We keep getting asked by small electronics makers for a way to seal housings without hand-held syringes. I want a free-standing three-axis gantry cell that lays adhesive. Next to it goes a separate supply stand that prepares and meters two-component casting resin. The two must run independently, because a second person often fills parts at the stand. Plan on 40 sets a year.

The cell has to work over 500 x 500 x 200 mm, at 300 mm/s across and 150 mm/s vertically, repeating within 0.02 mm. It must carry dispensing heads of up to 10 kg. The first job is a 100 x 70 mm plastic housing, loaded by hand from the front about once a minute. Adhesive comes in Luer-lock syringe barrels that take 6 bar. We need 10 ml/min, and thick pastes need 20 bar at the needle. The stand holds 35 litres of resin, stirred and free of air, and 8 litres of hardener at up to 3 bar. The operator needs a screen and keyboard at the cell, and people lean on keyboards, so allow 200 N there. Customers have 400 V three-phase and 6 bar air; keep the cell to about 1 kW. It should fit a 1.65 m square, console aside, under a 2.5 m ceiling, and cell and stand together should stay below 1,100 kg. It gets a CE mark, so ISO 13855 and IEC 60204-1 apply.

We're a special-machine builder with our own fabrication and machine shop. There's no money for moulds or casting patterns, and two fitters do all the assembly. Aim for a build cost of 55,000 euros a set.

**Design reasoning**

**What the moving parts must stand**

The hardest case is a hand reaching in at full speed. I allow 22 ms of braking, so X and Y slow at 0.3 / 0.022 = 13.6 m/s². I count 30 kg for carriage, slide and a 10 kg head, and 30 kg for the bridge.

**Decisions**

1. **The work stands still and the bridge moves.** A moving table would sweep 2 x 500 = 1,000 mm of the 1,118 mm between the posts. That leaves almost nothing for a safe distance at the front and a drive at the back. It would also jerk wet adhesive.

2. **The Y rails lie high, on two shelves.** With rails on the deck, the loaded carriage's centre of mass would ride about 600 mm above them, and stopping it (30 x 13.6 = 408 N) would pitch the bridge with 245 N m. On the shelves it stays within 150 mm of the rails' height, so the moment is at most 61 N m. The shelves stand on 19 mm gussets and a rear portal, so the front stays open.

3. **One screw drives Y, from the right.** A second screw, motor and drive would cost money and need synchronising. The price is yaw: with the carriage far left, a stop gives 13.6 x (30 x 0.80 + 30 x 0.53) = 543 N m. Two size 20 blocks 155 mm apart take it at 3.5 kN each, against static ratings above 20 kN in this size. The right rail is the master, against a 3 mm shoulder. The left has one block and is set parallel by the bridge.

4. **X and Y use the same type of ball screw, 16 x 10 mm.** It turns in an angular contact pair at the motor and floats at the other end. At 300 mm/s it runs at 1,800 rpm, under the motors' 3,000. Counting the turning parts as added mass:

| Axis | Needs | Motor | Gives |
|---|---|---|---|
| Y | 100 kg x 13.6 = 1,360 N in a stop | 400 W | 718 N, peak 2,154 N |
| X | 60 kg x 13.6 = 816 N in a stop | 200 W | 361 N, peak 1,085 N |
| Z | 20 kg x 9.81 = 196 N to hold | 200 W | 859 N |

5. **The whole Z body travels in blocks that stay on the carriage.** Its 12 x 4 mm screw can run back, so the motor has a 1.3 N m brake. The load asks for 196 x 4 / 2π = 125 N mm. The motor hangs behind the slide plate and drives through a toothed belt, which keeps the unit short. The brake therefore acts through the belt.

6. **A light curtain guards the front.** A door would be opened and shut at every housing. Curtain, relay and braking take 10 + 10 + 22 = 42 ms. At 2,000 mm/s that is 84 mm, so the standard's 100 mm minimum governs. The tool stays 114 mm behind the beams. Acrylic panes close the other sides.

7. **A progressive cavity pump doses.** Air on the syringe gives only 6 bar, and the needle needs 20. Rotor throw 0.5 mm, diameter 5 mm and stator lead 14 mm move 4 x 0.5 x 5 x 14 = 140 mm³ a turn, or 11.2 ml/min at 80 rpm. The head sits on four M6 screws and two pins, so others can replace it.

8. **A welded tube frame carries a 15.9 mm steel deck.** The deck weighs 176 kg. A 150 mm granite slab of that outline weighs 573 kg and would push the set past its 1,100 kg limit. Posts are 76.2 mm square tube with 4.8 mm walls.

9. **The console hangs from an arm on the front right post**. It swings through 140 degrees, from the front to the right side, so it can be pushed clear of the loading side. The 200 N can act 0.75 m from the pivot. With the arm's own weight that makes about 260 N m, or 12 MPa in a 76.2 x 3.2 mm tube.

10. **The stand is built from 40 mm slot profile**, so tanks and pumps can be shifted without welding. The resin tank has a cone that drains, a stirrer and a lid sealed for vacuum. Resin and hardener keep separate passages as far as the throw-away mixer.

**Wiring and hoses**

Drives, PC and safety relay lie on an aluminium plate in the base. Two energy chains lead to the bridge and the carriage. The 24 V loads add up to 10.5 A on a 13 A supply. The stand has its own cabinet and stop button.

**How the pieces are made at 40 sets a year**

- Frame, gantry stand and arm: sawn tube and bar with laser-cut plate, welded. The rail seats are milled after welding, so distortion is cut away. The portal's raised middle ends 17 mm short of the left shelf to let the face mill pass.
- Covers and trays: laser-cut and bent sheet.
- Axis parts: milled aluminium 6061. The bridge is sawn rectangular tube with one face skimmed by 0.8 mm.
- Pump housings: turned, stainless where adhesive touches them.
- Pump shaft: turned from 420 stainless, hardened to 45 HRC and ground under its seal, where soft 304 would wear.
- Tanks: rolled shells with spun bottoms in 304.
- Pendant holder: printed in PA12 powder, since a mould is ruled out.
- Bought: rails, ball screws, servomotors, pump rotor and stator, gearmotors, metering pumps, valves, chains, controls.

**Assembly and service**

1. Weld and coat the frame, fit the feet, slide in the deck.
2. Build the gantry complete on the bench, with pump and chains. Slide it in from the right and fix it with eight M10 screws.
3. Fit the table, then slide in the wired electrical plate from the side.
4. Fit curtain, panels, panes, roof and corner covers, then the console.
5. Build the stand, tanks and metering head, and test for leaks.

Round and diamond pins place the bridge, the carriage and the pump plate, so a fitter need not realign them. Each side panel lifts out after two quarter-turn locks, and its earth wire is then unscrewed. Two screws free the pump once its plugs and syringe are off.

**Check against the brief**

The model that follows doesn't yet have the spring brake that the Z screw needs, nor an air regulator that gives the hardener 3 bar, and its release waits for both.

- Travel: met, with 510 x 510 x 210 mm between buffers; the limit switches act 3 mm before each. The table stands on a 130 mm pedestal, so the needle works from its top to 204 mm above it. On a 215 mm pedestal only about 120 mm would be left.
- Speed: met by calculation; X and Y run at 1,800 rpm and Z at 2,250, under the motors' 3,000.
- 10 kg head: met, 196 N against 859 N.
- Repeating within 0.02 mm: to be tested, above all at the left, far from the Y screw.
- 10 ml/min: 11.2 in theory; the slip through the stator under pressure is to be tested. 20 bar: the pump set is rated for it; to be tested with paste.
- First housing: met, it has a 100.4 x 70.4 mm nest on the table; one a minute is to be tested. The table is only 210 x 160 mm, so larger jigs need their own.
- Resin: met, about 43 litres up to the high-level probe. Hardener: met, 8.8 litres in the shell. One level switch sits 397 mm up the shell, at 7.5 + 0.5 = 8 litres with the bottom, since two switches near the bottom would leave nothing to warn of overfilling. The other shows that the tank runs low.
- Stirred and air-free resin: to be tested.
- Hardener at 3 bar: missed until the air regulator is changed; the tank is to be tested. In the shell's 2.66 mm sheet the flat tank bottom would come near 190 MPa, close to yield. It is spun from 4 mm, which is harder to spin but comes to 190 x (2.66 / 4)² = 84 MPa. The tank still needs a proof test, and the air regulator, listed at 2.5 bar out, must be changed for one that gives 3.
- Screen and keyboard: met, both hang on the console's arm.
- 200 N on the keyboard: met for the arm, at 12 MPa against a yield of 235. The tray is 1.9 mm sheet and its corners reach 158 mm past the back plate, so it is to be tested. The swivel's play alone lets the console dip about 3.5 mm.
- Independent running: met, no cable or hose joins cell and stand. 400 V: open. The 230 V servo drives need a neutral, and the buyer must say whether every customer has one. 6 bar: met, syringe and stand regulator both take it. 1 kW: to be measured; motors and 24 V loads are rated 800 + 252 = 1,052 W together.
- Footprint: met, 1,425 x 1,465 mm over stop button and switch handle, against 1,650. Height: met, 2,209 mm against 2,500.
- Mass: not shown. The cell is put at 850 kg. In the stand, bought units (72 kg), profile (50 kg) and tanks (39 kg) alone make 161 kg, so the set passes 1,011 kg before trays, bearers and hoses. It must be summed piece by piece against the 1,100 kg before release.
- ISO 13855: 114 mm against 100 with this pump; the braking time is to be measured, and a head that reaches further forward needs a new check. IEC 60204-1: the main switch sits 630 mm up, above the 600 mm minimum; the rest is to be tested. The CE mark waits for both, and for the Z brake.
- 55,000 euros: not costed; the parts list is still to be priced. The single Y drive, the one type of screw for X and Y and the lack of moulds serve it.
- Two fitters: not shown. The deck alone weighs 176 kg, so a hoist must be chosen for it and the gantry, and the hours for 40 sets worked out.
- Safe loading under the slide: missed. A broken Z belt leaves the slide unbraked, and it could drop on a loader's hand, so a spring brake must hold the Z screw itself; its size and the height it costs are to be worked out.
- Seals against hardener: to be tested. FKM doesn't stand amine hardeners, so the hardener tank's gasket and the O-ring where hardener enters the mixer are EPDM. The resin's O-ring beside it is EPDM too, so that a fitter can't swap them. Both are to be tried first in the resin and hardener used.

design.py (build123d, millimetres) builds the pieces and their assembly, and ends with product, the parts list, where each made piece names the folder of its shop programs. Its other words: bodies: what moves as one, the first standing still; joins: how the copies of a body hold; joints: a tree, each at 0 in the pose drawn; stops: copies that meet at the end of a range; loops: pins that close a linkage; couples: gears, screws, belts and cables; cables: drawn only; order: each copy with the way it comes from, and how far; show: about six seconds of the product at work; yearly: how many are made in a year; spec: the ratings, loads, sizes and flows of such a product; drives: what moves each axis; tools: tool points with their payload; unit: two parts of one bought reducer or screw; tolerances: datums, sizes and fits that matter, by piece. Part 1 of 6:

FILE: design.py
"""Three-axis dispensing gantry cell, 500 x 500 x 200 mm, with its two-component supply stand."""

import math
from contextlib import contextmanager
from dataclasses import dataclass, replace
from functools import cache

from build123d import *


X, Y, Z = Vector(1, 0, 0), Vector(0, 1, 0), Vector(0, 0, 1)
CUT = Mode.SUBTRACT
SIDES = (-1, 1)

# Stock: sheet gauges, plate and tube in inch sizes
GAUGE_16, GAUGE_14, GAUGE_12, GAUGE_11 = 1.52, 1.9, 2.66, 3.04
PLATE_3_16, PLATE_1_4, PLATE_3_8, PLATE_1_2, PLATE_5_8, PLATE_3_4 = 4.76, 6.35, 9.53, 12.7, 15.88, 19.05
TUBE, TUBE_WALL = 76.2, 4.763
LIGHT_TUBE, LIGHT_WALL = 63.5, 3.175

# Metric screws; those on the axes, the pump, the stirrer and the console arm go in with medium-strength thread locker
PITCH = {3: 0.5, 4: 0.7, 5: 0.8, 6: 1, 8: 1.25, 10: 1.5, 12: 1.75, 16: 2}
CLEARANCE = {3: 3.4, 4: 4.5, 5: 5.5, 6: 6.6, 8: 9, 10: 11, 12: 13.5}
COUNTERBORE = {3: 6.5, 4: 8.2, 5: 9.8, 6: 11.5, 8: 14.5, 10: 17.5}
CAP, BUTTON, SUNK, SET, TAPPING = "ISO4762", "ISO7380", "ISO10642", "ISO4026", "TAPPING"
CAP_HEAD = {3: (5.5, 2.5), 4: (7, 3), 5: (8.5, 4), 6: (10, 5), 8: (13, 6), 10: (16, 8), 12: (18, 10)}  # diameter, key
BUTTON_HEAD = {3: (5.7, 2), 4: (7.6, 2.5), 5: (9.5, 3), 6: (10.5, 4), 8: (14, 5)}
HEX_FLATS = {4: 7, 5: 8, 12: 18, 16: 24}
LID_NUT_H, EARTH_NUT_H, WASHER_6, WASHER_10 = 10.8, 4.7, (6.4, 12, 1.6), (10.5, 20, 2)
SUNK_HEAD = 2.24  # times the thread
LEAD_IN = 0.5
DOWEL, DOWEL_ROOM, DATUM_H = (5, 16), 1.5, 3  # dowels and datum shoulders set the axes square to each other
NIPPLE_THREAD, SADDLE_NIPPLE, FINE_PITCH = 8, 10, 1  # the tap's core hole runs on to the ball nut


def aim(at, along, across=None):
    """A frame at a point, with its z along a direction."""
    return Plane(origin=at, z_dir=along, x_dir=across).location


def polar(radius, degrees):
    return radius * math.cos(math.radians(degrees)), radius * math.sin(math.radians(degrees))


def ring_of(radius, count, z, start=0):
    return [(*polar(radius, start + 360 * k / count), z) for k in range(count)]


def row(count, pitch):
    return [(k - (count - 1) / 2) * pitch for k in range(count)]


def point(frame, *at):
    return (frame * Pos(*at)).position


def way(frame, direction):
    return point(frame, *direction) - frame.position


@dataclass(frozen=True)
class Screws:
    """Like screws. A seat lies under each head, with z out of the work; the thread starts a grip below it."""

    kind: str
    m: float
    length: float
    grip: float
    seats: tuple

    def on(self, *frames):
        return replace(self, seats=tuple(frame * at for frame in frames for at in self.seats))

    def within(self, frame):
        return self.on(frame.inverse())

    def __add__(self, other):
        return replace(self, seats=self.seats + other.seats)

    @property
    def mouths(self):
        return [at * Pos(0, 0, -self.grip) for at in self.seats]


def screws(kind, m, length, grip, into, mouths, slot=None):
    """Screws whose threads start at the given points."""
    return Screws(kind, m, length, grip, tuple(aim(Vector(at) - into * grip, -into, slot) for at in mouths))


def dowels(along, points):
    """Dowels that stand half in each of two pieces. The points lie on the joint; along leads out of the piece that they are pressed into."""
    return [aim(Vector(at) - along * DOWEL[1] / 2, along) for at in points]


def moved(frame, frames):
    return [frame * at for at in frames]


# Features, for use inside a BuildPart


def block(x0, x1, y0, y1, z0, z1, mode=Mode.ADD):
    with Locations(((x0 + x1) / 2, (y0 + y1) / 2, (z0 + z1) / 2)):
        Box(abs(x1 - x0), abs(y1 - y0), abs(z1 - z0), mode=mode)


def boss(points, along, d, length, mode=Mode.ADD):
    with Locations(*[aim(at, along) for at in points]):
        Cylinder(d / 2, length, align=(Align.CENTER, Align.CENTER, Align.MIN), mode=mode)


def bore(points, along, d, depth):
    boss(points, along, d, depth, CUT)


def sink(frames, d, z0, z1):
    with Locations(*[frame * Pos(0, 0, (z0 + z1) / 2) for frame in frames]):
        Cylinder(d / 2, abs(z1 - z0), mode=CUT)


def seat(frame, d, depth):
    """A bore into a face at the frame's origin, against its z, with a lead-in."""
    lathe([(0, 0), (d + 2 * LEAD_IN, 0), (d, -LEAD_IN), (d, -depth), (0, -depth)], CUT, frame)


def clear(group, counterbore=0, d=None):
    """Clearance holes, with a counterbore of that depth."""
    sink(group.seats, CLEARANCE[group.m], 0, -group.grip)
    if counterbore:
        sink(group.seats, d or COUNTERBORE[group.m], 0, counterbore)
    if group.kind == SUNK:
        rim = SUNK_HEAD * group.m / 2
        with Locations(*group.seats):
            Cone(0, rim, rim, align=(Align.CENTER, Align.CENTER, Align.MAX), mode=CUT)


def tap(group, through=0):
    """Tapped holes through a wall, or blind, with two pitches of thread and two of pilot hole to spare."""
    pitch = PITCH[group.m]
    depth = through or group.length - group.grip + 2 * pitch
    sink(group.mouths, group.m, 0, -depth)
    if not through:
        sink(group.mouths, round(group.m - pitch + 0.01, 1), -depth, -depth - 2 * pitch)


def ream(frames, side, through=0):
    """Dowel holes behind (-1) or beyond (1) the joint, through a wall or blind."""
    half = DOWEL[1] / 2
    sink(frames, DOWEL[0], half, half + side * (through or half + DOWEL_ROOM))


def grease_way(nipple, depth, thread=NIPPLE_THREAD):
    sink([nipple], thread, 0, -thread)
    sink([nipple], thread - FINE_PITCH, -thread, -depth)


def drill_tip(frames, d):
    """The point of a 118 degree drill, along each frame's z."""
    with Locations(*frames):
        Cone(d / 2, 0, 0.3 * d, align=(Align.CENTER, Align.CENTER, Align.MIN), mode=CUT)


def outline(corners):
    """A face through corners (u, v), or (u, v, radius) where they are rounded."""
    with BuildSketch() as sketch:
        with BuildLine():
            Polyline(*[corner[:2] for corner in corners], close=True)
        make_face()
        for u, v, *radius in corners:
            if radius:
                fillet(sketch.vertices().sort_by_distance((u, v, 0))[0], radius[0])
    return sketch.sketch


def rectangle(u0, u1, v0, v1, radius=0):
    return [(u, v, radius) if radius else (u, v) for u, v in ((u0, v0), (u1, v0), (u1, v1), (u0, v1))]


def hexagon(flats):
    return [polar(flats / math.sqrt(3), 60 * k) for k in range(6)]


def octagon(size, corner):
    """A square with its corners cut off."""
    far, near = size / 2, size / 2 - corner
    return [(side * u, side * v) for side in SIDES for u, v in ((far, -near), (far, near), (near, far), (-near, far))]


def prism(corners, along, start, end, mode=Mode.ADD):
    """An outline in (y, z), (x, z) or (x, y), extruded along X, Y or Z."""
    plane = Plane.YZ if along == X else Plane.XZ if along == Y else Plane.XY
    extrude(Pos(along * start) * plane.location * outline(corners), amount=end - start, dir=along, mode=mode)


def lathe(profile, mode=Mode.ADD, at=Location()):
    """A profile of (diameter, z), revolved about z."""
    revolve(at * Plane.XZ.location * outline([(d / 2, *rest) for d, *rest in profile]), Axis(at), mode=mode)


def sleeve(inner, outer, z0, z1):
    lathe([(inner, z0), (outer, z0), (outer, z1), (inner, z1)])


def folded(path, t, radius=0):
    """The section of a sheet that lies left of a path; the bends' inside radius is one thickness, unless it is given."""
    radius = radius or t
    runs = [(Vector(*b) - Vector(*a)).normalized() for a, b in zip(path, path[1:])]
    left = [Z.cross(run) * t for run in runs]
    near, far = [path[0]], [tuple(Vector(*path[0]) + left[0])[:2]]
    for k, corner in enumerate(path[1:-1]):
        inward = runs[k].cross(runs[k + 1]).Z > 0
        near.append((*corner, radius + t if inward else radius))
        far.append((*tuple(Vector(*corner) + (left[k] + left[k + 1]) / (1 + runs[k].dot(runs[k + 1])))[:2], radius if inward else radius + t))
    return near + [path[-1], tuple(Vector(*path[-1]) + left[-1])[:2]] + far[::-1]


def box_tube(size, wall, z0, z1):
    half = size / 2
    prism(rectangle(-half, half, -half, half, 2 * wall), Z, z0, z1)
    prism(rectangle(wall - half, half - wall, wall - half, half - wall, wall), Z, z0, z1, CUT)


# Standard parts


@cache
def make_screw(kind, m, length):
    tip = 0.12 * m
    shank = [(0, -length), (m - 2 * tip, -length), (m, tip - length)]
    with BuildPart() as screw:
        if kind == CAP:
            head, key = CAP_HEAD[m]
            lathe(shank + [(m, 0), (head, 0), (head, 0.9 * m), (0.9 * head, m), (0, m)])
            prism(hexagon(key), Z, 0.45 * m, m, CUT)
        elif kind == TAPPING:
            lathe([(0, -length), (0.8, -length), (m, 0.8 * m - length), (m, 0), (1.9 * m, 0), (1.9 * m, 2), (5.2, 3.5), (0, 3.5)])
            prism(hexagon(2.5), Z, 1.5, 3.5, CUT)
        elif kind == BUTTON:
            head, key = BUTTON_HEAD[m]
            lathe(shank + [(m, 0), (head, 0), (head, 0.08 * m), (0.8 * head, 0.35 * m), (1.3 * key, 0.55 * m), (0, 0.55 * m)])
            prism(hexagon(key), Z, 0.2 * m, m, CUT)
        elif kind == SUNK:
            lathe(shank + [(m, (1 - SUNK_HEAD) * m / 2), (SUNK_HEAD * m, 0), (0, 0)])
            prism(hexagon(BUTTON_HEAD[m][1]), Z, -0.4 * m, 0, CUT)
        else:
            lathe(shank + [(m, 0), (0, 0)])
            prism(hexagon(m / 2), Z, -0.4 * m, 0, CUT)
    return screw.part


@cache
def make_nut(m, height):
    with BuildPart() as nut:
        prism(hexagon(HEX_FLATS[m]), Z, 0, height)
        bore([(0, 0, 0)], Z, m, height)
    return nut.part


@cache
def make_chain_nut():
    with BuildPart() as nut:  # M4, with a nylon insert
        prism(hexagon(HEX_FLATS[4]), Z, 0, 3.2)
        lathe([(0, 3.2), (6.6, 3.2), (5.6, 5), (0, 5)])
        bore([(0, 0, 0)], Z, 4, 5)
    return nut.part


@cache
def make_grommet(hole, wall):
    """The wall lies below z = 0, between the collar and a lip that snaps through."""
    with BuildPart() as grommet:
        lathe([(hole - 4, -wall - 3), (hole - 1, -wall - 3), (hole + 1.4, -wall - 0.5), (hole + 1.4, -wall), (hole, -wall), (hole, 0), (hole + 5, 0),
               (hole + 5, 2), (hole - 4, 2)])
    return grommet.part


@cache
def make_entry_plate(hole, wall, ways):
    """A grommet that is closed by a membrane, which grips each cable in a hole of its own."""
    with BuildPart() as plate:
        add(make_grommet(hole, wall))
        boss([(0, 0, 2)], -Z, hole - 4, 5)
        for x, y, d in ways:
            bore([(x, y, 2)], -Z, d, 5)
    return plate.part


@cache
def make_washer(inner, outer, t):
    with BuildPart() as washer:
        sleeve(inner, outer, 0, t)
    return washer.part


@cache
def make_dowel(d, length):
    with BuildPart() as dowel:
        lathe([(0, 0), (d - 0.8, 0), (d, 0.8), (d, length - 0.8), (d - 0.8, length), (0, length)])
    return dowel.part


PIN_LAND, PIN_PLAY, BOND_GAP = 0.7, 0.03, 0.02


@cache
def make_diamond_pin():
    """Round where it is bonded in. Its head bears on two lands, at +y and -y, and has play x d / (2 x land) = 0.1 of room either way along x."""
    (d, length), shank, head = DOWEL, DOWEL[0] - BOND_GAP, DOWEL[0] - PIN_PLAY
    with BuildPart() as pin:
        lathe([(0, 0), (shank - 0.8, 0), (shank, 0.8), (shank, length / 2), (head, length / 2), (head, length - 0.8), (head - 0.8, length), (0, length)])
        for side in SIDES:
            prism([(side * x, y) for x, y in ((d, -d / 2), (PIN_LAND / 2, -d / 2), (d / 3, 0), (PIN_LAND / 2, d / 2), (d, d / 2))], Z, length / 2, length, CUT)
    return pin.part


@cache
def make_key(width, length):
    """It lies along z, and rises from x = 0."""
    with BuildPart() as key:
        extrude(Plane.YZ.location * outline(rectangle(-width / 2, width / 2, -length / 2, length / 2, width / 2 - 0.1)), amount=width)
    return key.part


@cache
def make_grease_nipple(thread, size):
    with BuildPart() as nipple:
        lathe([(0, -0.8 * thread), (thread, -0.8 * thread), (thread, 0), (0.5 * size, 0), (0.5 * size, 0.7 * size), (0.72 * size, 0.95 * size),
               (0.4 * size, 1.2 * size), (0, 1.2 * size)])
        prism(hexagon(size), Z, 0, 0.4 * size)
    return nipple.part


BEARING_7001, BEARING_6000, BEARING_608 = (12, 28, 8), (10, 26, 8), (8, 22, 7)  # bore, outside, width
BEARING_7000, BEARING_R16 = BEARING_6000, (25.4, 50.8, 12.7)
RACE = 0.32  # a ring's share of the section


@cache
def make_inner_ring(d, outside, width):
    with BuildPart() as ring:
        sleeve(d, d + RACE * (outside - d), 0, width)
    return ring.part


@cache
def make_outer_ring(d, outside, width):
    lip, rim = d + RACE * (outside - d) + 0.1, outside - RACE * (outside - d)
    with BuildPart() as ring:
        lathe([(rim, 0), (outside, 0), (outside, width), (rim, width), (rim, width - 0.3), (lip, width - 0.3), (lip, 0.3), (rim, 0.3)])
    return ring.part


CIRCLIP_8, CIRCLIP_10, CIRCLIP_22, CIRCLIP_26 = (7.6, 10.8, 0.8), (9.6, 13.4, 1), (18, 23, 1), (21.6, 27.2, 1.2)  # inside, outside, thickness


@cache
def make_circlip(inner, outer, t):
    with BuildPart() as clip:
        sleeve(inner, outer, 0, t)
        block(0, outer, -0.1 * inner, 0.1 * inner, 0, t, CUT)
    return clip.part


@cache
def make_o_ring(inner, cord):
    with BuildPart() as ring:
        Torus((inner + cord) / 2, cord / 2)
    return ring.part


SEAL_WIDTH = 7


@cache
def make_lip_seal(shaft, outside):
    """Its back lies on z = 0; the rubber jacket is larger than the seat."""
    jacket = outside + 0.2
    with BuildPart() as seal:
        lathe([(shaft + 2, 0), (jacket, 0), (jacket, SEAL_WIDTH), (outside - 3, SEAL_WIDTH), (outside - 3, 2), (shaft + 4, 2), (shaft + 4, 6),
               (shaft - 0.3, 6), (shaft - 0.3, 4.5)])
    return seal.part


# ---------------------------------------------------------------- Cell frame, covers and panels

HALF = 635  # centre to the frame's outer faces
BASE_Z, DECK_Z, REAR_Z, TOP_Z = 115, 690, 1020, 1960
POST_AT = HALF - TUBE / 2
LIGHT_AT = HALF - LIGHT_TUBE / 2
SPAN = 2 * (HALF - TUBE)
DECK_T, DECK_HALF = PLATE_5_8, 557
GANTRY_AT = 440  # centre to each Y rail
COVER_W, COVER_DEEP, COVER_OUT, COVER_LIP, COVER_RETURN = 204, 62, 61, 40, 26
PANEL_HALF, PANEL_T = 620, GAUGE_14
FRONT_TOP, SIDE_TOP = 688, 706
PANE_T = 5
PANEL_ZS, REAR_ZS, PANE_ZS, REAR_PANE_ZS = (160, 400, 640), (160, 400, 640, 980), (760, 1340, 1900), (1060, 1340, 1900)
GRIP_AT, GRIP_Z, GRIP_W, GRIP_H = 240, 570, 134, 26
SIDE_HALF, LOCK_X, LOCK_Z = 520, 420, 350  # a side panel lifts out between the corner covers
LOCK_D, LOCK_FLATS, LOCK_GRIP, CAM_REACH, CAM_W, CAM_T = 19, 16, 30.2, 40, 16, 2  # cam lock 19 x 30
FOOT_D, FOOT_H, FOOT_STUD = 100, 26, 130
SWIVEL_IN, SWIVEL_BORE = 100, 44
VENT = 6.6

QUARTERS = [Rot(0, 0, 90 * k) for k in range(4)]  # front, right, rear, left
POSTS = [turn * Pos(POST_AT, -POST_AT, 0) for turn in QUARTERS]  # front right, rear right, rear left, front left
CORNERS = [post * Rot(0, 0, 45) for post in POSTS]  # -y points out of the cell
FOOT_PLATES = [corner * Pos(0, 0, BASE_Z - PLATE_1_2) for corner in CORNERS]
TOP_PLATES = [corner * Pos(0, 0, TOP_Z) for corner in CORNERS]
SWIVEL = TOP_PLATES[0] * Pos(0, SWIVEL_IN, PLATE_1_2) * Rot(0, 0, -45)


def rail_at(turn, out, z, face=Z):
    """A frame rail on one side of the cell; its +y face looks the given way."""
    return turn * aim((0, -out, z), X, face.cross(X))


FLOOR_Z, FLOOR_T = BASE_Z + TUBE, PLATE_1_4
UNDER_DECK = DECK_Z - DECK_T - TUBE / 2
BASE_RAILS = [rail_at(QUARTERS[k], POST_AT, BASE_Z + TUBE / 2) for k in (0, 2)]
BASE_RAILS += [rail_at(QUARTERS[k], POST_AT, DECK_Z - TUBE / 2) for k in (1, 3)]
BASE_RAILS += [rail_at(QUARTERS[k], GANTRY_AT, UNDER_DECK) for k in (1, 3)]
FLOOR_RAILS = [rail_at(QUARTERS[k], POST_AT, BASE_Z + TUBE / 2) for k in (1, 3)]
DECK_RAILS = [rail_at(QUARTERS[k], POST_AT, UNDER_DECK) for k in (0, 2)]
ROOF_RAILS = [rail_at(turn, LIGHT_AT, TOP_Z - LIGHT_TUBE / 2) for turn in QUARTERS] + [rail_at(QUARTERS[2], LIGHT_AT, REAR_Z - LIGHT_TUBE / 2, Y)]
SHEETS = [turn * Pos(0, -HALF, 0) for turn in QUARTERS]  # panels lie on y = 0 and face -y

RAIL_HOLES = row(3, 330)
FLOOR_SCREW = screws(BUTTON, 4, 12, FLOOR_T, -Y, [(0, TUBE / 2, s) for s in RAIL_HOLES])
DECK_SCREW = screws(CAP, 6, 12, TUBE_WALL, Y, [(0, TUBE / 2, s) for s in RAIL_HOLES])  # from inside the rail, up into the deck
ROOF_SCREW = screws(BUTTON, 4, 8, GAUGE_16, -Y, [(0, LIGHT_TUBE / 2, s) for s in RAIL_HOLES])
COVER_HOLES = [(side * 60, -38) for side in SIDES]
TOP_SCREW = screws(BUTTON, 5, 10, PANEL_T, -Z, [(x, y, PLATE_1_2) for x, y in COVER_HOLES])
BOTTOM_SCREW = screws(BUTTON, 5, 10, PANEL_T, Z, [(x, y, 0) for x, y in COVER_HOLES])
SWIVEL_SEAT, SWIVEL_GRIP = 50, 40
SWIVEL_SCREW = screws(CAP, 8, 50, SWIVEL_GRIP, -Z, ring_of(49, 4, 0, 45))
CURTAIN_SIZE, CURTAIN_LENGTH, CURTAIN_LUG = 25, 1190, 3  # the beams lie in the frame's front plane, from deck to roof rail
CURTAIN_Z = DECK_Z + 12 + CURTAIN_LENGTH / 2
CURTAIN_SCREW = screws(CAP, 4, 8, CURTAIN_LUG, -Y, [(23, 0, z) for z in row(2, 1000)])
CURTAIN_FACES = [Pos(-TUBE / 2, -TUBE / 2, CURTAIN_Z) * Rot(0, 0, 90), Pos(TUBE / 2, TUBE / 2, CURTAIN_Z) * Rot(0, 180, 0)]  # a post's two inner faces
CURTAINS = [POSTS[0] * CURTAIN_FACES[0], POSTS[3] * CURTAIN_FACES[1]]


def panel_screws(heights, t=PANEL_T, length=8):
    return screws(BUTTON, 4, length, t, Y, [(side * POST_AT, 0, z) for side in SIDES for z in heights])


PANE_BUSH, PANE_FLANGE, PANE_HOLE = (4.3, 7, PANE_T + 0.2), (14, 1.2), 9  # the screws clamp the bushes, and the pane can grow behind their flanges
PANE_SCREW, REAR_PANE_SCREW = [panel_screws(heights, PANE_BUSH[2] + PANE_FLANGE[1], 12) for heights in (PANE_ZS, REAR_PANE_ZS)]


@cache
def make_post():
    heights = sorted({*REAR_ZS, *PANE_ZS, *REAR_PANE_ZS})
    with BuildPart() as post:
        box_tube(TUBE, TUBE_WALL, BASE_Z, TOP_Z)
        bore([(0, -TUBE / 2, z) for z in heights], Y, PANE_SCREW.m, TUBE_WALL)
        bore([(TUBE / 2, 0, z) for z in heights], -X, PANE_SCREW.m, TUBE_WALL)
        tap(CURTAIN_SCREW.on(*CURTAIN_FACES), TUBE_WALL)
    return post.part


def frame_rail(size, wall, group=None):
    with BuildPart() as rail:
        box_tube(size, wall, -SPAN / 2, SPAN / 2)
        if group:
            tap(group, wall)
        else:
            bore([(0, -size / 2, 0)], Y, VENT, wall)  # vents the welded tube
    return rail.part


@cache
def make_base_rail():
    return frame_rail(TUBE, TUBE_WALL)


@cache
def make_floor_rail():
    return frame_rail(TUBE, TUBE_WALL, FLOOR_SCREW)


@cache
def make_deck_rail():
    with BuildPart() as rail:
        box_tube(TUBE, TUBE_WALL, -SPAN / 2, SPAN / 2)
        clear(DECK_SCREW)
        bore([(0, -TUBE / 2, s) for s in RAIL_HOLES], Y, 13, TUBE_WALL)  # lets screw and key in
    return rail.part


@cache
def make_roof_rail():
    return frame_rail(LIGHT_TUBE, TUBE_WALL, ROOF_SCREW)


def corner_outline(reach=0, grow=0):
    """A post's end plate; the one under the swivel reaches further in."""
    side, front, back = 80 + grow, 4 - COVER_OUT - grow, (reach or 65) + grow
    slant = 35 if reach else 65
    return [(-side, front, 3), (side, front, 3), (side, back - slant), (side - slant, back), (slant - side, back), (-side, back - slant)]


SWIVEL_REACH = SWIVEL_IN + 70


@cache
def make_corner_plate():
    with BuildPart() as plate:
        prism(corner_outline(), Z, 0, PLATE_1_2)
        tap(TOP_SCREW, PLATE_1_2)
        bore([(0, 0, 0)], Z, 16, PLATE_1_2)  # M16 for a foot; on top it vents the post
    return plate.part


@cache
def make_swivel_plate():
    with BuildPart() as plate:
        prism(corner_outline(SWIVEL_REACH), Z, 0, PLATE_1_2)
        tap(TOP_SCREW, PLATE_1_2)
        tap(SWIVEL_SCREW.on(SWIVEL).within(TOP_PLATES[0]), PLATE_1_2)
        bore([(0, SWIVEL_IN, 0)], Z, SWIVEL_BORE, PLATE_1_2)
    return plate.part


@cache
def make_foot_base():
    with BuildPart() as base:
        steps = [(FOOT_D - 14 * (k + j), 8 + 3.6 * k) for k in range(5) for j in (0, 1)]
        lathe([(0, 0), (FOOT_D, 0), *steps, (FOOT_D - 70, FOOT_H), (0, FOOT_H)])
    return base.part


@cache
def make_foot_stud():
    with BuildPart() as stud:
        boss([(0, 0, FOOT_H)], Z, 16, FOOT_STUD)
        prism(hexagon(17), Z, FOOT_H, FOOT_H + 10)
        prism(hexagon(HEX_FLATS[16]), Z, BASE_Z - PLATE_1_2 - 8, BASE_Z - PLATE_1_2)  # its lock nut, drawn tight
    return stud.part


BUTTON_HOLE, BUTTON_Y = 22.3, -27
BUTTON_ZS = (1212, 1156, 1099, 1040, 982, 925, 865)  # start and stop, key, four lit buttons, emergency stop
BUTTONS = [aim((-COVER_W / 2, BUTTON_Y, z), -X, Y) for z in BUTTON_ZS]


def corner_cover(holes=()):
    half, front, t = COVER_W / 2, -COVER_OUT, PANEL_T
    low, high = BASE_Z - PLATE_1_2 - t, TOP_Z + PLATE_1_2 + t
    dx, dy = polar(COVER_RETURN, 135)
    right = [(half, front), (half, front + COVER_DEEP), (half + dx, front + COVER_DEEP + dy)]
    with BuildPart() as cover:
        prism(folded([(-x, y) for x, y in right[::-1]] + right, t), Z, low + 2 * t, high - 2 * t)
        prism(folded([(front + COVER_DEEP, high), (front, high), (front, low), (front + COVER_LIP, low)], t), X, 2 * t - half, half - 2 * t)
        clear(TOP_SCREW.on(Pos(0, 0, TOP_Z)))
        clear(BOTTOM_SCREW.on(Pos(0, 0, BASE_Z - PLATE_1_2)))
        if holes:
            sink(holes, BUTTON_HOLE, 0, -t)
    return cover.part


@cache
def make_corner_cover():
    return corner_cover()


@cache
def make_control_cover():
    return corner_cover(BUTTONS)


BUTTON_THREAD, BUTTON_NECK, BEZEL_D, BEZEL_H = 22, 24, 29.5, 10


def button_barrel():
    lathe([(0, -BUTTON_NECK), (BUTTON_THREAD - 2, -BUTTON_NECK), (BUTTON_THREAD - 2, -14), (BUTTON_THREAD, -14), (BUTTON_THREAD, 0), (0, 0)])


@cache
def make_button_bezel():
    with BuildPart() as bezel:
        button_barrel()
        lathe([(0, 0), (BEZEL_D, 0), (BEZEL_D, BEZEL_H, 2), (BUTTON_THREAD, BEZEL_H), (BUTTON_THREAD, 5), (0, 5)])
    return bezel.part


@cache
def make_button_lens():
    with BuildPart() as lens:
        lathe([(0, 5), (BUTTON_THREAD, 5), (BUTTON_THREAD, BEZEL_H + 2, 1.5), (0, BEZEL_H + 2)])
    return lens.part


@cache
def make_double_button():
    with BuildPart() as button:
        button_barrel()
        prism(rectangle(-15, 15, -27, 27, 14), Z, 0, BEZEL_H)
        for side in SIDES:
            prism(rectangle(-10, 10, side * 13 - 9, side * 13 + 9, 5), Z, BEZEL_H, BEZEL_H + 3)
    return button.part


@cache
def make_key_switch():
    with BuildPart() as switch:
        button_barrel()
        lathe([(0, 0), (BEZEL_D, 0), (BEZEL_D, BEZEL_H, 2), (20, BEZEL_H), (20, 22), (0, 22)])
        block(-1.2, 1.2, -9, 9, 22, 34)
    return switch.part


@cache
def make_stop_collar():
    with BuildPart() as collar:
        button_barrel()
        lathe([(0, 0), (54, 0), (54, 1.5), (26, 1.5), (26, 14), (0, 14)])
    return collar.part


@cache
def make_stop_mushroom():
    with BuildPart() as head:
        lathe([(0, 14), (30, 14), (38, 22), (36, 46, 4), (0, 46)])
    return head.part


@cache
def make_button_nut():
    with BuildPart() as nut:
        sleeve(BUTTON_THREAD, 29, -PANEL_T - 6, -PANEL_T)
    return nut.part


@cache
def make_contact_block():
    with BuildPart() as contacts:
        block(-15, 15, -20, 20, -45, 8 - BUTTON_NECK)
        bore([(0, 0, -BUTTON_NECK)], Z, BUTTON_THREAD - 2, 8)
        bore([(x, y, -45) for x in (-8, 8) for y in (-13, 13)], Z, 6, 4)
    return contacts.part


@cache
def make_light_curtain():
    half, end = CURTAIN_SIZE / 2, CURTAIN_LENGTH / 2
    with BuildPart() as curtain:
        prism(rectangle(-half, half, 0, CURTAIN_SIZE, 3), Z, -end, end)
        block(-6, 6, CURTAIN_SIZE - 1, CURTAIN_SIZE, 2 - end, end - 2, CUT)
        for x, _, z in [at.position for at in CURTAIN_SCREW.mouths]:
            block(0, x + 8, 0, CURTAIN_LUG, z - 12, z + 12)
        clear(CURTAIN_SCREW)
    return curtain.part


def panel_sheet(low, high, t=PANEL_T):
    prism(rectangle(-PANEL_HALF, PANEL_HALF, low, high, 2), Y, -t, 0)


@cache
def make_front_panel():
    with BuildPart() as panel:
        panel_sheet(BASE_Z, FRONT_TOP)
        clear(panel_screws(PANEL_ZS))
    return panel.part


GRIPS = [Pos(side * GRIP_AT, -PANEL_T, GRIP_Z) for side in SIDES]
LOCKS = [aim((side * LOCK_X, -PANEL_T, LOCK_Z), -Y, X * side) for side in SIDES]  # each cam points to its post
KEEPER_T, KEEPER_H, CAM_LAP = PLATE_3_16, 50, 8
TAB_YS, TAB_DROP, TAB_PLAY, PANEL_LIFT = (12, 22), 4, 0.5, 5  # a side panel is lifted to free its tabs and hooks
CAM_SCREW = screws(CAP, 4, 8, CAM_T, Z, [(0, 0, -LOCK_GRIP)])


def lock_barrel(play, z0, z1, mode=Mode.ADD, at=Location()):
    with BuildSketch(mode=Mode.PRIVATE) as section:
        Circle((LOCK_D + play) / 2)
        Rectangle(2 * LOCK_D, LOCK_FLATS + play, mode=Mode.INTERSECT)
    extrude(at * Pos(0, 0, z0) * section.sketch, amount=z1 - z0, mode=mode)


@cache
def make_side_panel():
    """Its two folded edges stand with a tab in the floor sheet and hook over the keepers, against which the locks draw them."""
    t, deep = PANEL_T, LOCK_GRIP - PANEL_T - KEEPER_T
    low, high, edge = FLOOR_Z + FLOOR_T, DECK_Z - TUBE - PANEL_LIFT - 2, SIDE_HALF - 2 * PANEL_T
    top, behind = LOCK_Z + KEEPER_H / 2, deep + KEEPER_T + TAB_PLAY
    hook = [(deep, top + 1), (behind, top + 1), (behind, top - TAB_DROP + 2), (behind + 2, top - TAB_DROP), (behind + 10, top - TAB_DROP, 2),
            (behind + 10, top + 16, 5), (deep, top + 16)]
    with BuildPart() as panel:
        prism(rectangle(-SIDE_HALF, SIDE_HALF, BASE_Z, SIDE_TOP, 2), Y, -t, 0)
        for side in SIDES:
            block(side * (edge - t), side * SIDE_HALF, -t, 0, low - t, high + t, CUT)  # bend relief
        prism(folded([(-SIDE_HALF, deep), (-SIDE_HALF, -t), (SIDE_HALF, -t), (SIDE_HALF, deep)], t), Z, low, high)
        for side, lock in zip(SIDES, LOCKS):
            for corners in (hook, rectangle(*TAB_YS, low - TAB_DROP, low)):
                prism(corners, X, side * (SIDE_HALF - t), side * SIDE_HALF)
            prism(rectangle(side * GRIP_AT - GRIP_W / 2, side * GRIP_AT + GRIP_W / 2, GRIP_Z - GRIP_H / 2, GRIP_Z + GRIP_H / 2, 2), Y, -t, 0, CUT)
            lock_barrel(0.2, -t, 0, CUT, lock)
    return panel.part


@cache
def make_lock_keeper():
    near, post = CAM_REACH - CAM_LAP, SPAN / 2 - LOCK_X
    with BuildPart() as keeper:
        prism([(near, -KEEPER_H / 2, 5), (post, -KEEPER_H / 2), (post, KEEPER_H / 2), (near, KEEPER_H / 2, 5)], Z, -LOCK_GRIP, KEEPER_T - LOCK_GRIP)
    return keeper.part


@cache
def make_recessed_grip():
    w, h = GRIP_W / 2 - 0.2, GRIP_H / 2 - 0.2
    with BuildPart() as grip:
        prism(rectangle(-w - 4, w + 4, -h - 3, h + 3, 2), Y, -1.5, 0)
        prism(rectangle(-w, w, -h, h, 2), Y, 0, 20)
        block(2 - w, w - 2, -1.5, 18, 1.5 - h, h - 1.5, CUT)
        for side in SIDES:  # barbs behind the panel
            prism([(PANEL_T + 0.1, side * h), (PANEL_T + 0.1, side * (h + 0.7)), (PANEL_T + 5, side * h)], X, -10, 10)
    return grip.part


@cache
def make_panel_lock():
    with BuildPart() as lock:  # barrel and plug as one, locked; a quarter turn of the key frees the panel
        lathe([(0, 0), (23, 0), (23, 1.5), (21, 2.5), (0, 2.5)])
        lock_barrel(0, -LOCK_GRIP, 0)
        block(-1, 1, -4, 4, -12, 2.5, CUT)
        tap(CAM_SCREW, 8)
    return lock.part


@cache
def make_lock_ring():
    with BuildPart() as nut:
        prism(hexagon(22), Z, -PANEL_T - 3, -PANEL_T)
        bore([(0, 0, 0)], -Z, LOCK_D, 10)
    return nut.part


@cache
def make_lock_cam():
    with BuildPart() as cam:
        prism(rectangle(-CAM_W / 2, CAM_REACH, -CAM_W / 2, CAM_W / 2, 3), Z, -LOCK_GRIP - CAM_T, -LOCK_GRIP)
        clear(CAM_SCREW)
    return cam.part


# The rear panel carries the glands, a fan and, on its outside, the main switch and the air unit
MAIN_SWITCH, FAN = aim((-330, -PANEL_T, 630), -Y, X), aim((300, 0, 420), Y, X)
MAIN_CASE, MAIN_ENTRY, MAIN_COLLAR = (80, 150, 60), Pos(0, -55, 0), (30, 6)  # its cables pass the panel under the deck rail
MAIN_WAYS, MAIN_TERMINALS = ((-6, 10), (7, 8)), 20  # place and diameter of the cable in and the cable out; how deep they end
MAIN_SCREW = screws(BUTTON, 4, 10, PANEL_T, Z, [(side * 30, side * 68, 0) for side in SIDES])
GLANDS = [aim((x, -PANEL_T, z), -Y, X) for x, z in ((-330, 260), (250, 830))]  # mains, air
AIR_UNIT, AIR_PORTS, AIR_AXIS = aim((110, -PANEL_T, 830), -Y, X), (-45, 50), 24
AIR_SCREW = screws(BUTTON, 4, 10, PANEL_T, Z, [(x, 0, 0) for x in (-25, 30)])
GLAND_THREAD, FAN_SIZE = 20, 120
FAN_SCREW = screws(BUTTON, 4, 10, PANEL_T, Z, [(x, y, 0) for x in row(2, 105) for y in row(2, 105)])


@cache
def make_rear_panel():
    with BuildPart() as panel:
        panel_sheet(BASE_Z, REAR_Z)
        clear(panel_screws(REAR_ZS))
        sink(GLANDS, GLAND_THREAD + 0.4, 0, -PANEL_T)
        sink([MAIN_SWITCH * MAIN_ENTRY], MAIN_COLLAR[0] + 0.4, 0, -PANEL_T)
        clear(FAN_SCREW.on(FAN) + AIR_SCREW.on(AIR_UNIT) + MAIN_SCREW.on(MAIN_SWITCH))
        for x, z in ((FAN.position.X, FAN.position.Z), (0, FAN.position.Z)):  # air inlet and outlet
            for dz in row(7, 13):
                prism(rectangle(x - 42, x + 42, z + dz - 3.5, z + dz + 3.5, 3), Y, -PANEL_T, 0, CUT)
    return panel.part


@cache
def make_air_unit():
    inlet, outlet = AIR_PORTS
    with BuildPart() as unit:
        prism(rectangle(inlet, -5, -20, 20, 4), Z, 0, 2 * AIR_AXIS)
        prism(rectangle(-5, outlet, -16, 16, 3), Z, 0, 2 * AIR_AXIS - 6)
        lathe([(0, -95), (10, -95), (10, -85), (34, -80, 6), (34, 0), (22, 0), (22, 30), (32, 30), (32, 58, 3), (0, 58)], at=aim((-25, 0, AIR_AXIS), Y))  # bowl and knob
        boss([(-25, 0, 2 * AIR_AXIS)], Z, 40, 14)  # gauge
        block(10, 40, 16, 50, AIR_AXIS - 11, AIR_AXIS + 11)  # the dump valve's coil
        tap(AIR_SCREW, 12)
    return unit.part


def guard_pane(low, group):
    with BuildPart() as pane:
        panel_sheet(low, TOP_Z - 1, PANE_T)
        sink(group.mouths, PANE_HOLE, 0, PANE_T)
    return pane.part


@cache
def make_side_pane():
    return guard_pane(SIDE_TOP + PANEL_LIFT, PANE_SCREW)


@cache
def make_rear_pane():
    return guard_pane(REAR_Z + 2, REAR_PANE_SCREW)


@cache
def make_pane_bush():
    hole, d, length = PANE_BUSH
    with BuildPart() as bush:
        sleeve(hole, d, 0, length)
        sleeve(hole, PANE_FLANGE[0], length, PANE_SCREW.grip)
    return bush.part


ROOF = Pos(0, 0, TOP_Z)


@cache
def make_roof_sheet():
    with BuildPart() as roof:
        block(-HALF, HALF, -HALF, HALF, 0, GAUGE_16)
        for k, corner in enumerate(CORNERS):
            extrude(corner * outline(corner_outline(0 if k else SWIVEL_REACH, 3)), amount=GAUGE_16, dir=Z, mode=CUT)
        clear(ROOF_SCREW.on(*ROOF_RAILS[:4]).within(ROOF))
    return roof.part


DECK = Pos(0, 0, DECK_Z)
DUCT_Y, DUCT_TOP, DUCT_HALF = 480, 280, 500
DUCT_SCREW = screws(BUTTON, 5, 10, GAUGE_16, -Z, [(x, DUCT_Y - 16, 0) for x in RAIL_HOLES])


@cache
def make_rear_duct():
    back = HALF - LIGHT_TUBE
    with BuildPart() as duct:
        prism(folded([(DUCT_Y - 30, 0), (DUCT_Y, 0), (DUCT_Y, DUCT_TOP), (back, DUCT_TOP), (back, DUCT_TOP + 35)], GAUGE_16), X, -DUCT_HALF, DUCT_HALF)
        clear(DUCT_SCREW)
        clear(ROOF_SCREW.on(ROOF_RAILS[4]).within(DECK))
    return duct.part


# ---------------------------------------------------------------- Electrics in the base

FLOOR = Pos(0, 0, FLOOR_Z + FLOOR_T)
LUG_T, LUG_OUT = 2, 9
DRIVE_SIZE, PC_SIZE, SUPPLY_SIZE, FILTER_SIZE = (50, 150, 160), (240, 180, 80), (115, 215, 50), (60, 140, 70)
BREAKER_SIZE, CONTACTOR_SIZE, RELAY_SIZE, PUMP_DRIVER_SIZE = (54, 85, 75), (45, 80, 90), (45, 100, 115), (60, 100, 30)
DRIVES = [Pos(x, 300, 0) for x in (-300, -220, -140)]
CONTACTORS = [Pos(x, 300, 0) for x in (-20, 45)]
BREAKER, FILTER, SUPPLY, PC = Pos(260, 300, 0), Pos(150, 300, 0), Pos(260, -20, 0), Pos(200, -330, 0)
RELAY, PUMP_DRIVER, BOARD = Pos(40, 20, 0), Pos(-60, 20, 0), Pos(-260, 0, 10)
BOARD_SIZE, BOARD_T = (160, 80), 1.6
BOARD_HOLES, BOARD_HOLE_D = [(x, y) for x in row(3, BOARD_SIZE[0] / 2 - 5) for y in row(2, BOARD_SIZE[1] - 10)], 3.2
SWITCH_PLUGS, DRIVE_PLUGS = [(x, 25) for x in row(6, 16)], [(x + 46, -10) for x in row(3, 20)]
SUPPLY_PLUG, SAFE_PLUG, BRAKE_PLUG, VALVE_PLUG, PC_PLUG = [(x, -25) for x in (-62, -40, -16, 8, 46)]
BOARD_SCREW = screws(CAP, 3, 6, BOARD_T, -Z, [(x, y, 0) for x, y in BOARD_HOLES])
STANDOFFS = [Pos(point(BOARD, x, y, 0)) for x, y in BOARD_HOLES]
EARTH_AT = (380, 440, 0)
EARTH_LUG_T, LOCK_WASHER = 1, (5.3, 10, 0.6)
EARTH_SCREW = screws(CAP, 5, 8, EARTH_LUG_T + LOCK_WASHER[2], -Z, [(0, 0, 0)])
EARTH_BAR, EARTH_BAR_SIZE = Pos(480, 280, 0), (40, 120, 10)
STUD_FLANGE, STUD_LENGTH = (12, 1), 12  # earthing stud M5; its wide flange is kept free of paint
FRAME_STUD, PANEL_STUD = aim((450, POST_AT, FLOOR_Z), Z, -X), aim((-150, 0, 300), Y, X)


def lug_screws(size):
    return screws(CAP, 4, 8, LUG_T, -Z, [(0, side * (size[1] / 2 + LUG_OUT), 0) for side in SIDES])


UNIT_SCREW = lug_screws(DRIVE_SIZE).on(*DRIVES) + lug_screws(CONTACTOR_SIZE).on(*CONTACTORS) + lug_screws(BREAKER_SIZE).on(BREAKER)
UNIT_SCREW += lug_screws(FILTER_SIZE).on(FILTER) + lug_screws(SUPPLY_SIZE).on(SUPPLY) + lug_screws(PC_SIZE).on(PC)
UNIT_SCREW += lug_screws(RELAY_SIZE).on(RELAY) + lug_screws(PUMP_DRIVER_SIZE).on(PUMP_DRIVER) + lug_screws(EARTH_BAR_SIZE).on(EARTH_BAR)


@cache
def make_cabinet_unit(size, fins=0):
    """A cased unit with two fixing lugs, and a row of terminals at each end of its top."""
    w, l, h = size
    with BuildPart() as unit:
        block(-w / 2, w / 2, -l / 2, l / 2, 0, h)
        block(-9, 9, -l / 2 - LUG_OUT - 6, l / 2 + LUG_OUT + 6, 0, LUG_T)
        clear(lug_screws(size))
        for side in SIDES:
            block(2 - w / 2, w / 2 - 2, side * (l / 2 - 4), side * (l / 2 - 18), h, h + 10)
        for y in row(fins, (l - 50) / max(fins, 1)):
            block(-w / 2, w / 2, y - 2, y + 2, h - 8, h, CUT)
    return unit.part


@cache
def make_floor_sheet():
    with BuildPart() as sheet:
        prism(rectangle(5 - HALF, HALF - 5, -DECK_HALF, DECK_HALF, 3), Z, -FLOOR_T, 0)
        clear(FLOOR_SCREW.on(*FLOOR_RAILS).within(FLOOR))
        tap(UNIT_SCREW, FLOOR_T)
        tap(EARTH_SCREW.on(Pos(EARTH_AT)), FLOOR_T)
        slot = rectangle(HALF - TAB_YS[1] - TAB_PLAY, HALF - TAB_YS[0] + TAB_PLAY, SIDE_HALF + TAB_PLAY - 7, SIDE_HALF + TAB_PLAY, 1)
        for sx in SIDES:  # for the side panels' tabs
            for sy in SIDES:
                prism([(sx * x, sy * y, r) for x, y, r in slot], Z, -FLOOR_T, 0, CUT)
        bore([(at.position.X, at.position.Y, 0) for at in STANDOFFS], -Z, BOARD_SCREW.m, FLOOR_T)
    return sheet.part


@cache
def make_interface_board():
    with BuildPart() as board:
        block(-BOARD_SIZE[0] / 2, BOARD_SIZE[0] / 2, -BOARD_SIZE[1] / 2, BOARD_SIZE[1] / 2, 0, BOARD_T)
        bore([(x, y, 0) for x, y in BOARD_HOLES], Z, BOARD_HOLE_D, BOARD_T)
    return board.part


@cache
def make_standoff():
    with BuildPart() as standoff:
        prism(hexagon(5.5), Z, -BOARD.position.Z, 0)
        boss([(0, 0, -BOARD.position.Z)], -Z, BOARD_SCREW.m, 6)
        bore([(0, 0, 0)], -Z, BOARD_SCREW.m, 6)
    return standoff.part


@cache
def make_earth_lug():
    with BuildPart() as lug:
        sleeve(*LOCK_WASHER[:2], 0, EARTH_LUG_T)
        block(4, 12, -2, 2, 0, EARTH_LUG_T)
        boss([(10, 0, 2.5)], X, 5, 10)
    return lug.part


@cache
def make_earth_stud():
    with BuildPart() as stud:
        boss([(0, 0, 0)], Z, *STUD_FLANGE)
        boss([(0, 0, 0)], Z, EARTH_SCREW.m, STUD_LENGTH)
    return stud.part


@cache
def make_main_switch():
    """In a case of its own; a collar on its back leads the two cables through the panel to its terminals."""
    w, h, deep = MAIN_CASE
    with BuildPart() as switch:
        prism(rectangle(-w / 2, w / 2, -h / 2, h / 2, 5), Z, 0, deep)
        prism(rectangle(-32, 32, -32, 32, 5), Z, deep, deep + 6)
        boss([(0, 0, deep + 6)], Z, 50, 14)
        block(-5, 5, -25, 25, deep + 20, deep + 34)
        boss([MAIN_ENTRY.position], -Z, *MAIN_COLLAR)
        for x, d in MAIN_WAYS:
            sink([MAIN_ENTRY * Pos(x, 0, 0)], d, -MAIN_COLLAR[1], MAIN_TERMINALS)
        tap(MAIN_SCREW, 12)
    return switch.part


@cache
def make_gland():
    with BuildPart() as gland:
        lathe([(0, -10), (GLAND_THREAD, -10), (GLAND_THREAD, 0), (22, 0), (22, 18), (15, 24), (0, 24)])
        prism(hexagon(24), Z, 0, 5)
        bore([(0, 0, -10)], Z, 11, 34)
    return gland.part


@cache
def make_gland_nut():
    with BuildPart() as nut:
        prism(hexagon(26), Z, -PANEL_T - 5, -PANEL_T)
        bore([(0, 0, 0)], -Z, GLAND_THREAD, 10)
    return nut.part


@cache
def make_fan():
    half = FAN_SIZE / 2
    with BuildPart() as fan:
        prism(rectangle(-half, half, -half, half, 6), Z, 0, 25)
        bore([(0, 0, 0)], Z, FAN_SIZE - 6, 25)
        boss([(0, 0, 2)], Z, 42, 23)
        with Locations((0, 0, 23)), PolarLocations(38, 4):
            Box(42, 5, 4)
        tap(FAN_SCREW, 12)
    return fan.part

# ---------------------------------------------------------------- Gantry stand and work table; z from the deck

STAND_T = PLATE_3_4
FOOT_BAR_W, FOOT_BAR_YS = 82.55, (-510, 300)
PORTAL_Y, PORTAL_TOP = 250, 622
PORTAL_SHOULDER = 382  # the face mill passes it when the left shelf is milled on the welded stand
WINDOW_HALF, WINDOW_ZS = 345, (112, 555)
SHELF_UNDER, SHELF_T, SHELF_STOCK = 573, 24, 25.4
SHELF_FRONT = -385
RIGHT_SHELF, RIGHT_STOCK, LEFT_REAR = (-16, 136.4, 500), 28.575, 335  # from the rail: inner and outer edge; rear ends
FOOT_BARS = [DECK * Pos(side * GANTRY_AT, 0, 0) for side in SIDES]
SHELVES = [bar * Pos(0, 0, SHELF_UNDER + SHELF_T) for bar in FOOT_BARS]
STAND_SCREW = screws(CAP, 10, 35, STAND_T + WASHER_10[2], -Z, [(x, y, 0) for x in row(2, 53) for y in (-465, 195)])
PEDESTAL, PEDESTAL_H = Pos(30, -180, 0), 130  # the needle's lowest point is the table's top
TABLE, TABLE_SIZE = PEDESTAL * Pos(0, 0, PEDESTAL_H), (210, 160, PLATE_1_2)
PEDESTAL_SCREW = screws(CAP, 8, 30, DECK_T, Z, [(x, 0, 0) for x in row(2, 44)])
CLEANER, CLEANER_SIZE = Pos(86, -20, TABLE_SIZE[2]), (36, 80, 35)
NEST, WORK_SIZE, NEST_DEEP = (-15, 0), (100, 70, 24), 3
TABLE_SCREW = screws(SUNK, 8, 25, TABLE_SIZE[2] - NEST_DEEP, -Z, [(x, 0, 0) for x in row(2, 44)])
TRUNK_HOLE, CONSOLE_HOLE, CURTAIN_HOLE = (-300, 520), (513, -526), (-526, -526)
GROMMET_D, SMALL_GROMMET_D = 64, 20
CABLE_HOLES = [(TRUNK_HOLE, GROMMET_D), (CONSOLE_HOLE, GROMMET_D), (CURTAIN_HOLE, SMALL_GROMMET_D)]
DECK_SEAL = (2.2, 14)  # squeezed between the deck and each side rail


def cable_ways(*rows):
    """The holes of an entry plate, from rows of (diameter, count, y)."""
    return tuple((x, y, d) for d, count, y in rows for x in row(count, d + 3))


TRUNK_WAYS, CONSOLE_WAYS, CURTAIN_WAYS = cable_ways((8, 3, -15), (6, 5, -4), (3, 7, 6), (4, 1, 15)), cable_ways((3, 7, -12), (4, 3, 0), (8, 1, 12)), cable_ways((4, 1, 0))


@cache
def make_deck():
    with BuildPart() as deck:
        prism(rectangle(-DECK_HALF, DECK_HALF, -HALF, HALF, 3), Z, -DECK_T, 0)
        tap(DECK_SCREW.on(*DECK_RAILS).within(DECK))
        tap(STAND_SCREW.on(*FOOT_BARS).within(DECK), DECK_T)
        tap(DUCT_SCREW, DECK_T)
        clear(PEDESTAL_SCREW.on(PEDESTAL))
        for (x, y), d in CABLE_HOLES:
            bore([(x, y, 0)], -Z, d, DECK_T)
    return deck.part


@cache
def make_deck_seal():
    t, h = DECK_SEAL
    with BuildPart() as seal:
        block(DECK_HALF, DECK_HALF + t, 4 - HALF, HALF - 4, -1 - h, -1)
    return seal.part


@cache
def make_foot_bar():
    with BuildPart() as bar:
        prism(rectangle(-FOOT_BAR_W / 2, FOOT_BAR_W / 2, *FOOT_BAR_YS), Z, 0, STAND_T)
        clear(STAND_SCREW)
    return bar.part


@cache
def make_portal_foot():
    half = GANTRY_AT - FOOT_BAR_W / 2
    with BuildPart() as bar:
        block(-half, half, FOOT_BAR_YS[1] - FOOT_BAR_W, FOOT_BAR_YS[1], 0, STAND_T)
    return bar.part


@cache
def make_gusset():
    leg, rib, arm = PORTAL_Y - 45, 84, SHELF_UNDER - 63
    with BuildPart() as gusset:
        prism([(-505, STAND_T), (PORTAL_Y, STAND_T), (PORTAL_Y, SHELF_UNDER), (-372, SHELF_UNDER), (-300, arm, 15), (-83, arm, 15), (leg, 226, 30),
               (leg, rib, 25), (-476, rib, 10)], X, -STAND_T / 2, STAND_T / 2)
        prism([(leg, arm, 28), (-20, arm, 28), (leg, 290, 28)], X, -STAND_T / 2, STAND_T / 2, CUT)
    return gusset.part


@cache
def make_portal():
    half = GANTRY_AT + STAND_T / 2
    right = [(half, STAND_T), (half, SHELF_UNDER), (PORTAL_SHOULDER, SHELF_UNDER, 2), (PORTAL_SHOULDER, PORTAL_TOP, 5)]
    with BuildPart() as portal:
        prism(right + [(-x, *rest) for x, *rest in right[::-1]], Y, PORTAL_Y, PORTAL_Y + STAND_T)
        prism(rectangle(-WINDOW_HALF, WINDOW_HALF, *WINDOW_ZS, 25), Y, PORTAL_Y, PORTAL_Y + STAND_T, CUT)
    return portal.part


@cache
def make_pedestal():
    with BuildPart() as pedestal:
        block(-TUBE / 2, TUBE / 2, -TUBE / 2, TUBE / 2, 0, PEDESTAL_H)
        tap(PEDESTAL_SCREW)
        tap(TABLE_SCREW.on(Pos(0, 0, PEDESTAL_H)))
    return pedestal.part


@cache
def make_table():
    w, l, t = TABLE_SIZE
    x, y = WORK_SIZE[0] / 2 + 0.2, WORK_SIZE[1] / 2 + 0.2
    with BuildPart() as table:
        prism(rectangle(-w / 2, w / 2, -l / 2, l / 2, 3), Z, 0, t)
        prism(rectangle(NEST[0] - x, NEST[0] + x, NEST[1] - y, NEST[1] + y, 8), Z, t - NEST_DEEP, t, CUT)  # nest for the work
        clear(TABLE_SCREW)
        tap(lug_screws(CLEANER_SIZE).on(CLEANER), t)
    return table.part


@cache
def make_workpiece():
    w, l, h = WORK_SIZE
    with BuildPart() as case:
        prism(rectangle(-w / 2, w / 2, -l / 2, l / 2, 8), Z, 0, h)
        prism(rectangle(3 - w / 2, w / 2 - 3, 3 - l / 2, l / 2 - 3, 5), Z, 3, h, CUT)
    return case.part


@cache
def make_needle_cleaner():
    w, l, h = CLEANER_SIZE
    with BuildPart() as cleaner:
        prism(rectangle(-w / 2, w / 2, -l / 2, l / 2, 3), Z, 0, h)
        block(-9, 9, -l / 2 - LUG_OUT - 6, l / 2 + LUG_OUT + 6, 0, LUG_T)
        clear(lug_screws(CLEANER_SIZE))
        bore([(0, 18, h)], -Z, 28, h - 4)  # waste cup
        block(-10, 10, -30, -10, h - 10, h, CUT)
    return cleaner.part


# ---------------------------------------------------------------- Guides, ball screws and motors


@dataclass(frozen=True)
class Guide:
    """A profile rail and its block; the rail lies on z = 0 and runs along x."""

    width: float
    height: float
    m: int
    counterbore: tuple
    top: float
    block_width: float
    steel_length: float
    block_length: float
    holes: tuple
    deep: float


GUIDE_15 = Guide(15, 15, 4, (7.5, 5.3), 28, 34, 39.4, 61.4, (26, 26), 5)
GUIDE_20 = Guide(20, 17.5, 5, (9.5, 8.5), 30, 44, 50.5, 77.5, (36, 32), 6)
RAIL_PITCH, BLOCK_GAP, RETURN_TUBE, BLOCK_NIPPLE = 60, 4.5, 5, 4


def rail_screws(guide, length):
    count = int((length - 14) // RAIL_PITCH) + 1
    return screws(CAP, guide.m, 20, guide.height - guide.counterbore[1], -Z, [(x, 0, 0) for x in row(count, RAIL_PITCH)])


def block_screws(guide, length=20):
    return screws(CAP, guide.m, length, length - guide.deep + 1, -Z, [(x, y, guide.top) for x in row(2, guide.holes[0]) for y in row(2, guide.holes[1])])


def rail_section(guide, play=0):
    w, waist, h = guide.width / 2 + play, 0.365 * guide.width + play, guide.height
    right = [(w, 0), (w, 0.45 * h), (waist, 0.58 * h), (waist, 0.68 * h), (w, 0.8 * h), (w, 0.95 * h + play), (w - 0.05 * h, h + play)]
    return right + [(-y, z) for y, z in right[::-1]]


@cache
def make_rail(guide, length):
    with BuildPart() as rail:
        prism(rail_section(guide), X, -length / 2, length / 2)
        clear(rail_screws(guide, length), guide.counterbore[1], guide.counterbore[0])
    return rail.part


def return_tubes(guide):
    """Where an end cap's two ball return tubes enter the block."""
    return [(guide.block_length / 2 - 10, side * (guide.block_width / 2 - 4.5), 0.65 * guide.height) for side in SIDES]


def grease_port(guide):
    return aim((guide.block_length / 2, 0, guide.top - 6), X)


@cache
def make_guide_block(guide):
    half, length = guide.block_width / 2, guide.steel_length / 2
    with BuildPart() as carriage:
        block(-length, length, -half, half, BLOCK_GAP, guide.top)
        block(10 - guide.block_length / 2, guide.block_length / 2 - 10, 0.6 - half, half - 0.6, BLOCK_GAP, guide.top - 1)
        prism(rail_section(guide, 0.05), X, -guide.block_length, guide.block_length, CUT)
        tap(block_screws(guide), guide.deep)
        for at in seals_of([Location()]):
            bore([point(at, *end) for end in return_tubes(guide)], way(at, -X), RETURN_TUBE, 4)
    return carriage.part


@cache
def make_guide_seal(guide):
    """The end cap with its wiper, at the block's +x end."""
    half, end = guide.block_width / 2 - 0.6, guide.block_length / 2
    with BuildPart() as seal:
        block(end - 10, end, -half, half, BLOCK_GAP, guide.top - 1)
        prism(rail_section(guide, 0.15), X, 0, end, CUT)
        boss(return_tubes(guide), -X, RETURN_TUBE, 4)
        sink([grease_port(guide)], BLOCK_NIPPLE, 0, -4)
    return seal.part


def seals_of(blocks):
    return [at * Rot(0, 0, turn) for at in blocks for turn in (0, 180)]


@dataclass(frozen=True)
class BallScrew:
    """The thread runs along +z from the fixed bearing's shoulder at z = 0. The nut's flange lies below its own z = 0."""

    d: float
    lead: float
    length: float
    fixed: tuple
    floating: tuple
    clip: tuple
    drive_end: tuple
    nut: tuple
    flange: tuple
    bolts: tuple
    grease_z: float


LONG_SCREW = BallScrew(16, 10, 712, BEARING_7001, BEARING_6000, CIRCLIP_10, (10, 16), (28, 47), (48, 40), (5, 38), 20)
SHORT_SCREW = BallScrew(12, 4, 274, BEARING_7000, BEARING_608, CIRCLIP_8, (8, 21), (24, 30), (40, 30), (4, 32), 6)
BEARING_PAIR, LOCK_NUT_H, JOURNAL, FLANGE_T, SHAFT_FLAT = 16, 7, 24, 10, 0.5
SCREW_KEY, MOTOR_KEY = (2, 12), (5, 16)  # DIN 6885: width, length; each sinks 0.6 of its height into the shaft
SCREW_KEY_AT = Rot(0, 0, 180) * Pos(SHORT_SCREW.drive_end[0] / 2 - 0.6 * SCREW_KEY[0], 0, -JOURNAL - 9)
CAP_GAP, CAP_T = 0.2, 5  # the cap presses the outer rings before it meets the housing


def nut_screws(screw):
    m, circle = screw.bolts
    return screws(CAP, m, 20, FLANGE_T, Z, [(*polar(circle / 2, a), 0) for a in (0, 45, 135, 180, 225, 315)])


@cache
def make_ball_screw(screw):
    journal, (tail, _, width), (end, reach), top = screw.fixed[0], screw.floating, screw.drive_end, screw.length
    groove, t = screw.clip[0], screw.clip[2] + 0.1
    with BuildPart() as shaft:
        lathe([(0, -JOURNAL - reach), (end - 1, -JOURNAL - reach), (end, 0.5 - JOURNAL - reach), (end, -JOURNAL), (journal, -JOURNAL), (journal, 0),
               (screw.d, 0), (screw.d, top - 1), (screw.d - 2, top),
               (tail, top), (tail, top + width), (groove, top + width), (groove, top + width + t), (tail, top + width + t), (tail, top + width + 2.5),
               (tail - 1, top + width + 3), (0, top + width + 3)])
        if screw == SHORT_SCREW:  # keyway for the pulley, and a flat for its set screw
            add(SCREW_KEY_AT * make_key(*SCREW_KEY), mode=CUT)
            block(end / 2 - SHAFT_FLAT, end, -end, end, -JOURNAL - reach, -JOURNAL - 10, CUT)
    return shaft.part


@cache
def make_ball_nut(screw):
    (d, length), (flange, flats) = screw.nut, screw.flange
    with BuildPart() as nut:
        lathe([(screw.d + 0.4, -FLANGE_T), (flange, -FLANGE_T), (flange, 0), (d - 0.02, 0), (d - 0.02, length - 0.8), (d - 1.6, length),
               (screw.d + 0.4, length)])
        block(-flange, flange, -flats / 2, flats / 2, -FLANGE_T, length, Mode.INTERSECT)
        lathe(rectangle(d - 2, d, screw.grease_z - 1.5, screw.grease_z + 1.5), CUT)  # leads the grease to the balls
        clear(nut_screws(screw))
    return nut.part


@cache
def make_lock_nut(thread):
    with BuildPart() as nut:
        sleeve(thread, thread + 8, -BEARING_PAIR - LOCK_NUT_H, -BEARING_PAIR - 1)
        sleeve(thread, thread + 5, -BEARING_PAIR - 1, -BEARING_PAIR)
        with Locations((0, 0, -BEARING_PAIR - 4)), PolarLocations(thread / 2 + 4, 4):
            Box(3, 3, LOCK_NUT_H - 1, mode=CUT)
    return nut.part


def fixed_rings(frame):
    return [frame * Pos(0, 0, -BEARING_PAIR / 2), frame * Pos(0, 0, -BEARING_PAIR)]


# Servomotors with a 60 mm flange: pilot 50, four holes on a 70 circle, shaft 14 x 30; the shaft points to +z
MOTOR_SIZE, MOTOR_PILOT, MOTOR_SHAFT, MOTOR_FLANGE = 60, 50, (14, 30), 7
MOTOR_200, MOTOR_400, MOTOR_BRAKE = 98, 120, 135
MOTOR_SCREW = screws(CAP, 5, 16, MOTOR_FLANGE, Z, ring_of(35, 4, 0, 45))
MOTOR_PLUGS = (-30, -80)
MOTOR_KEY_AT = Rot(0, 0, -90) * Pos(MOTOR_SHAFT[0] / 2 - 0.6 * MOTOR_KEY[0], 0, 20)
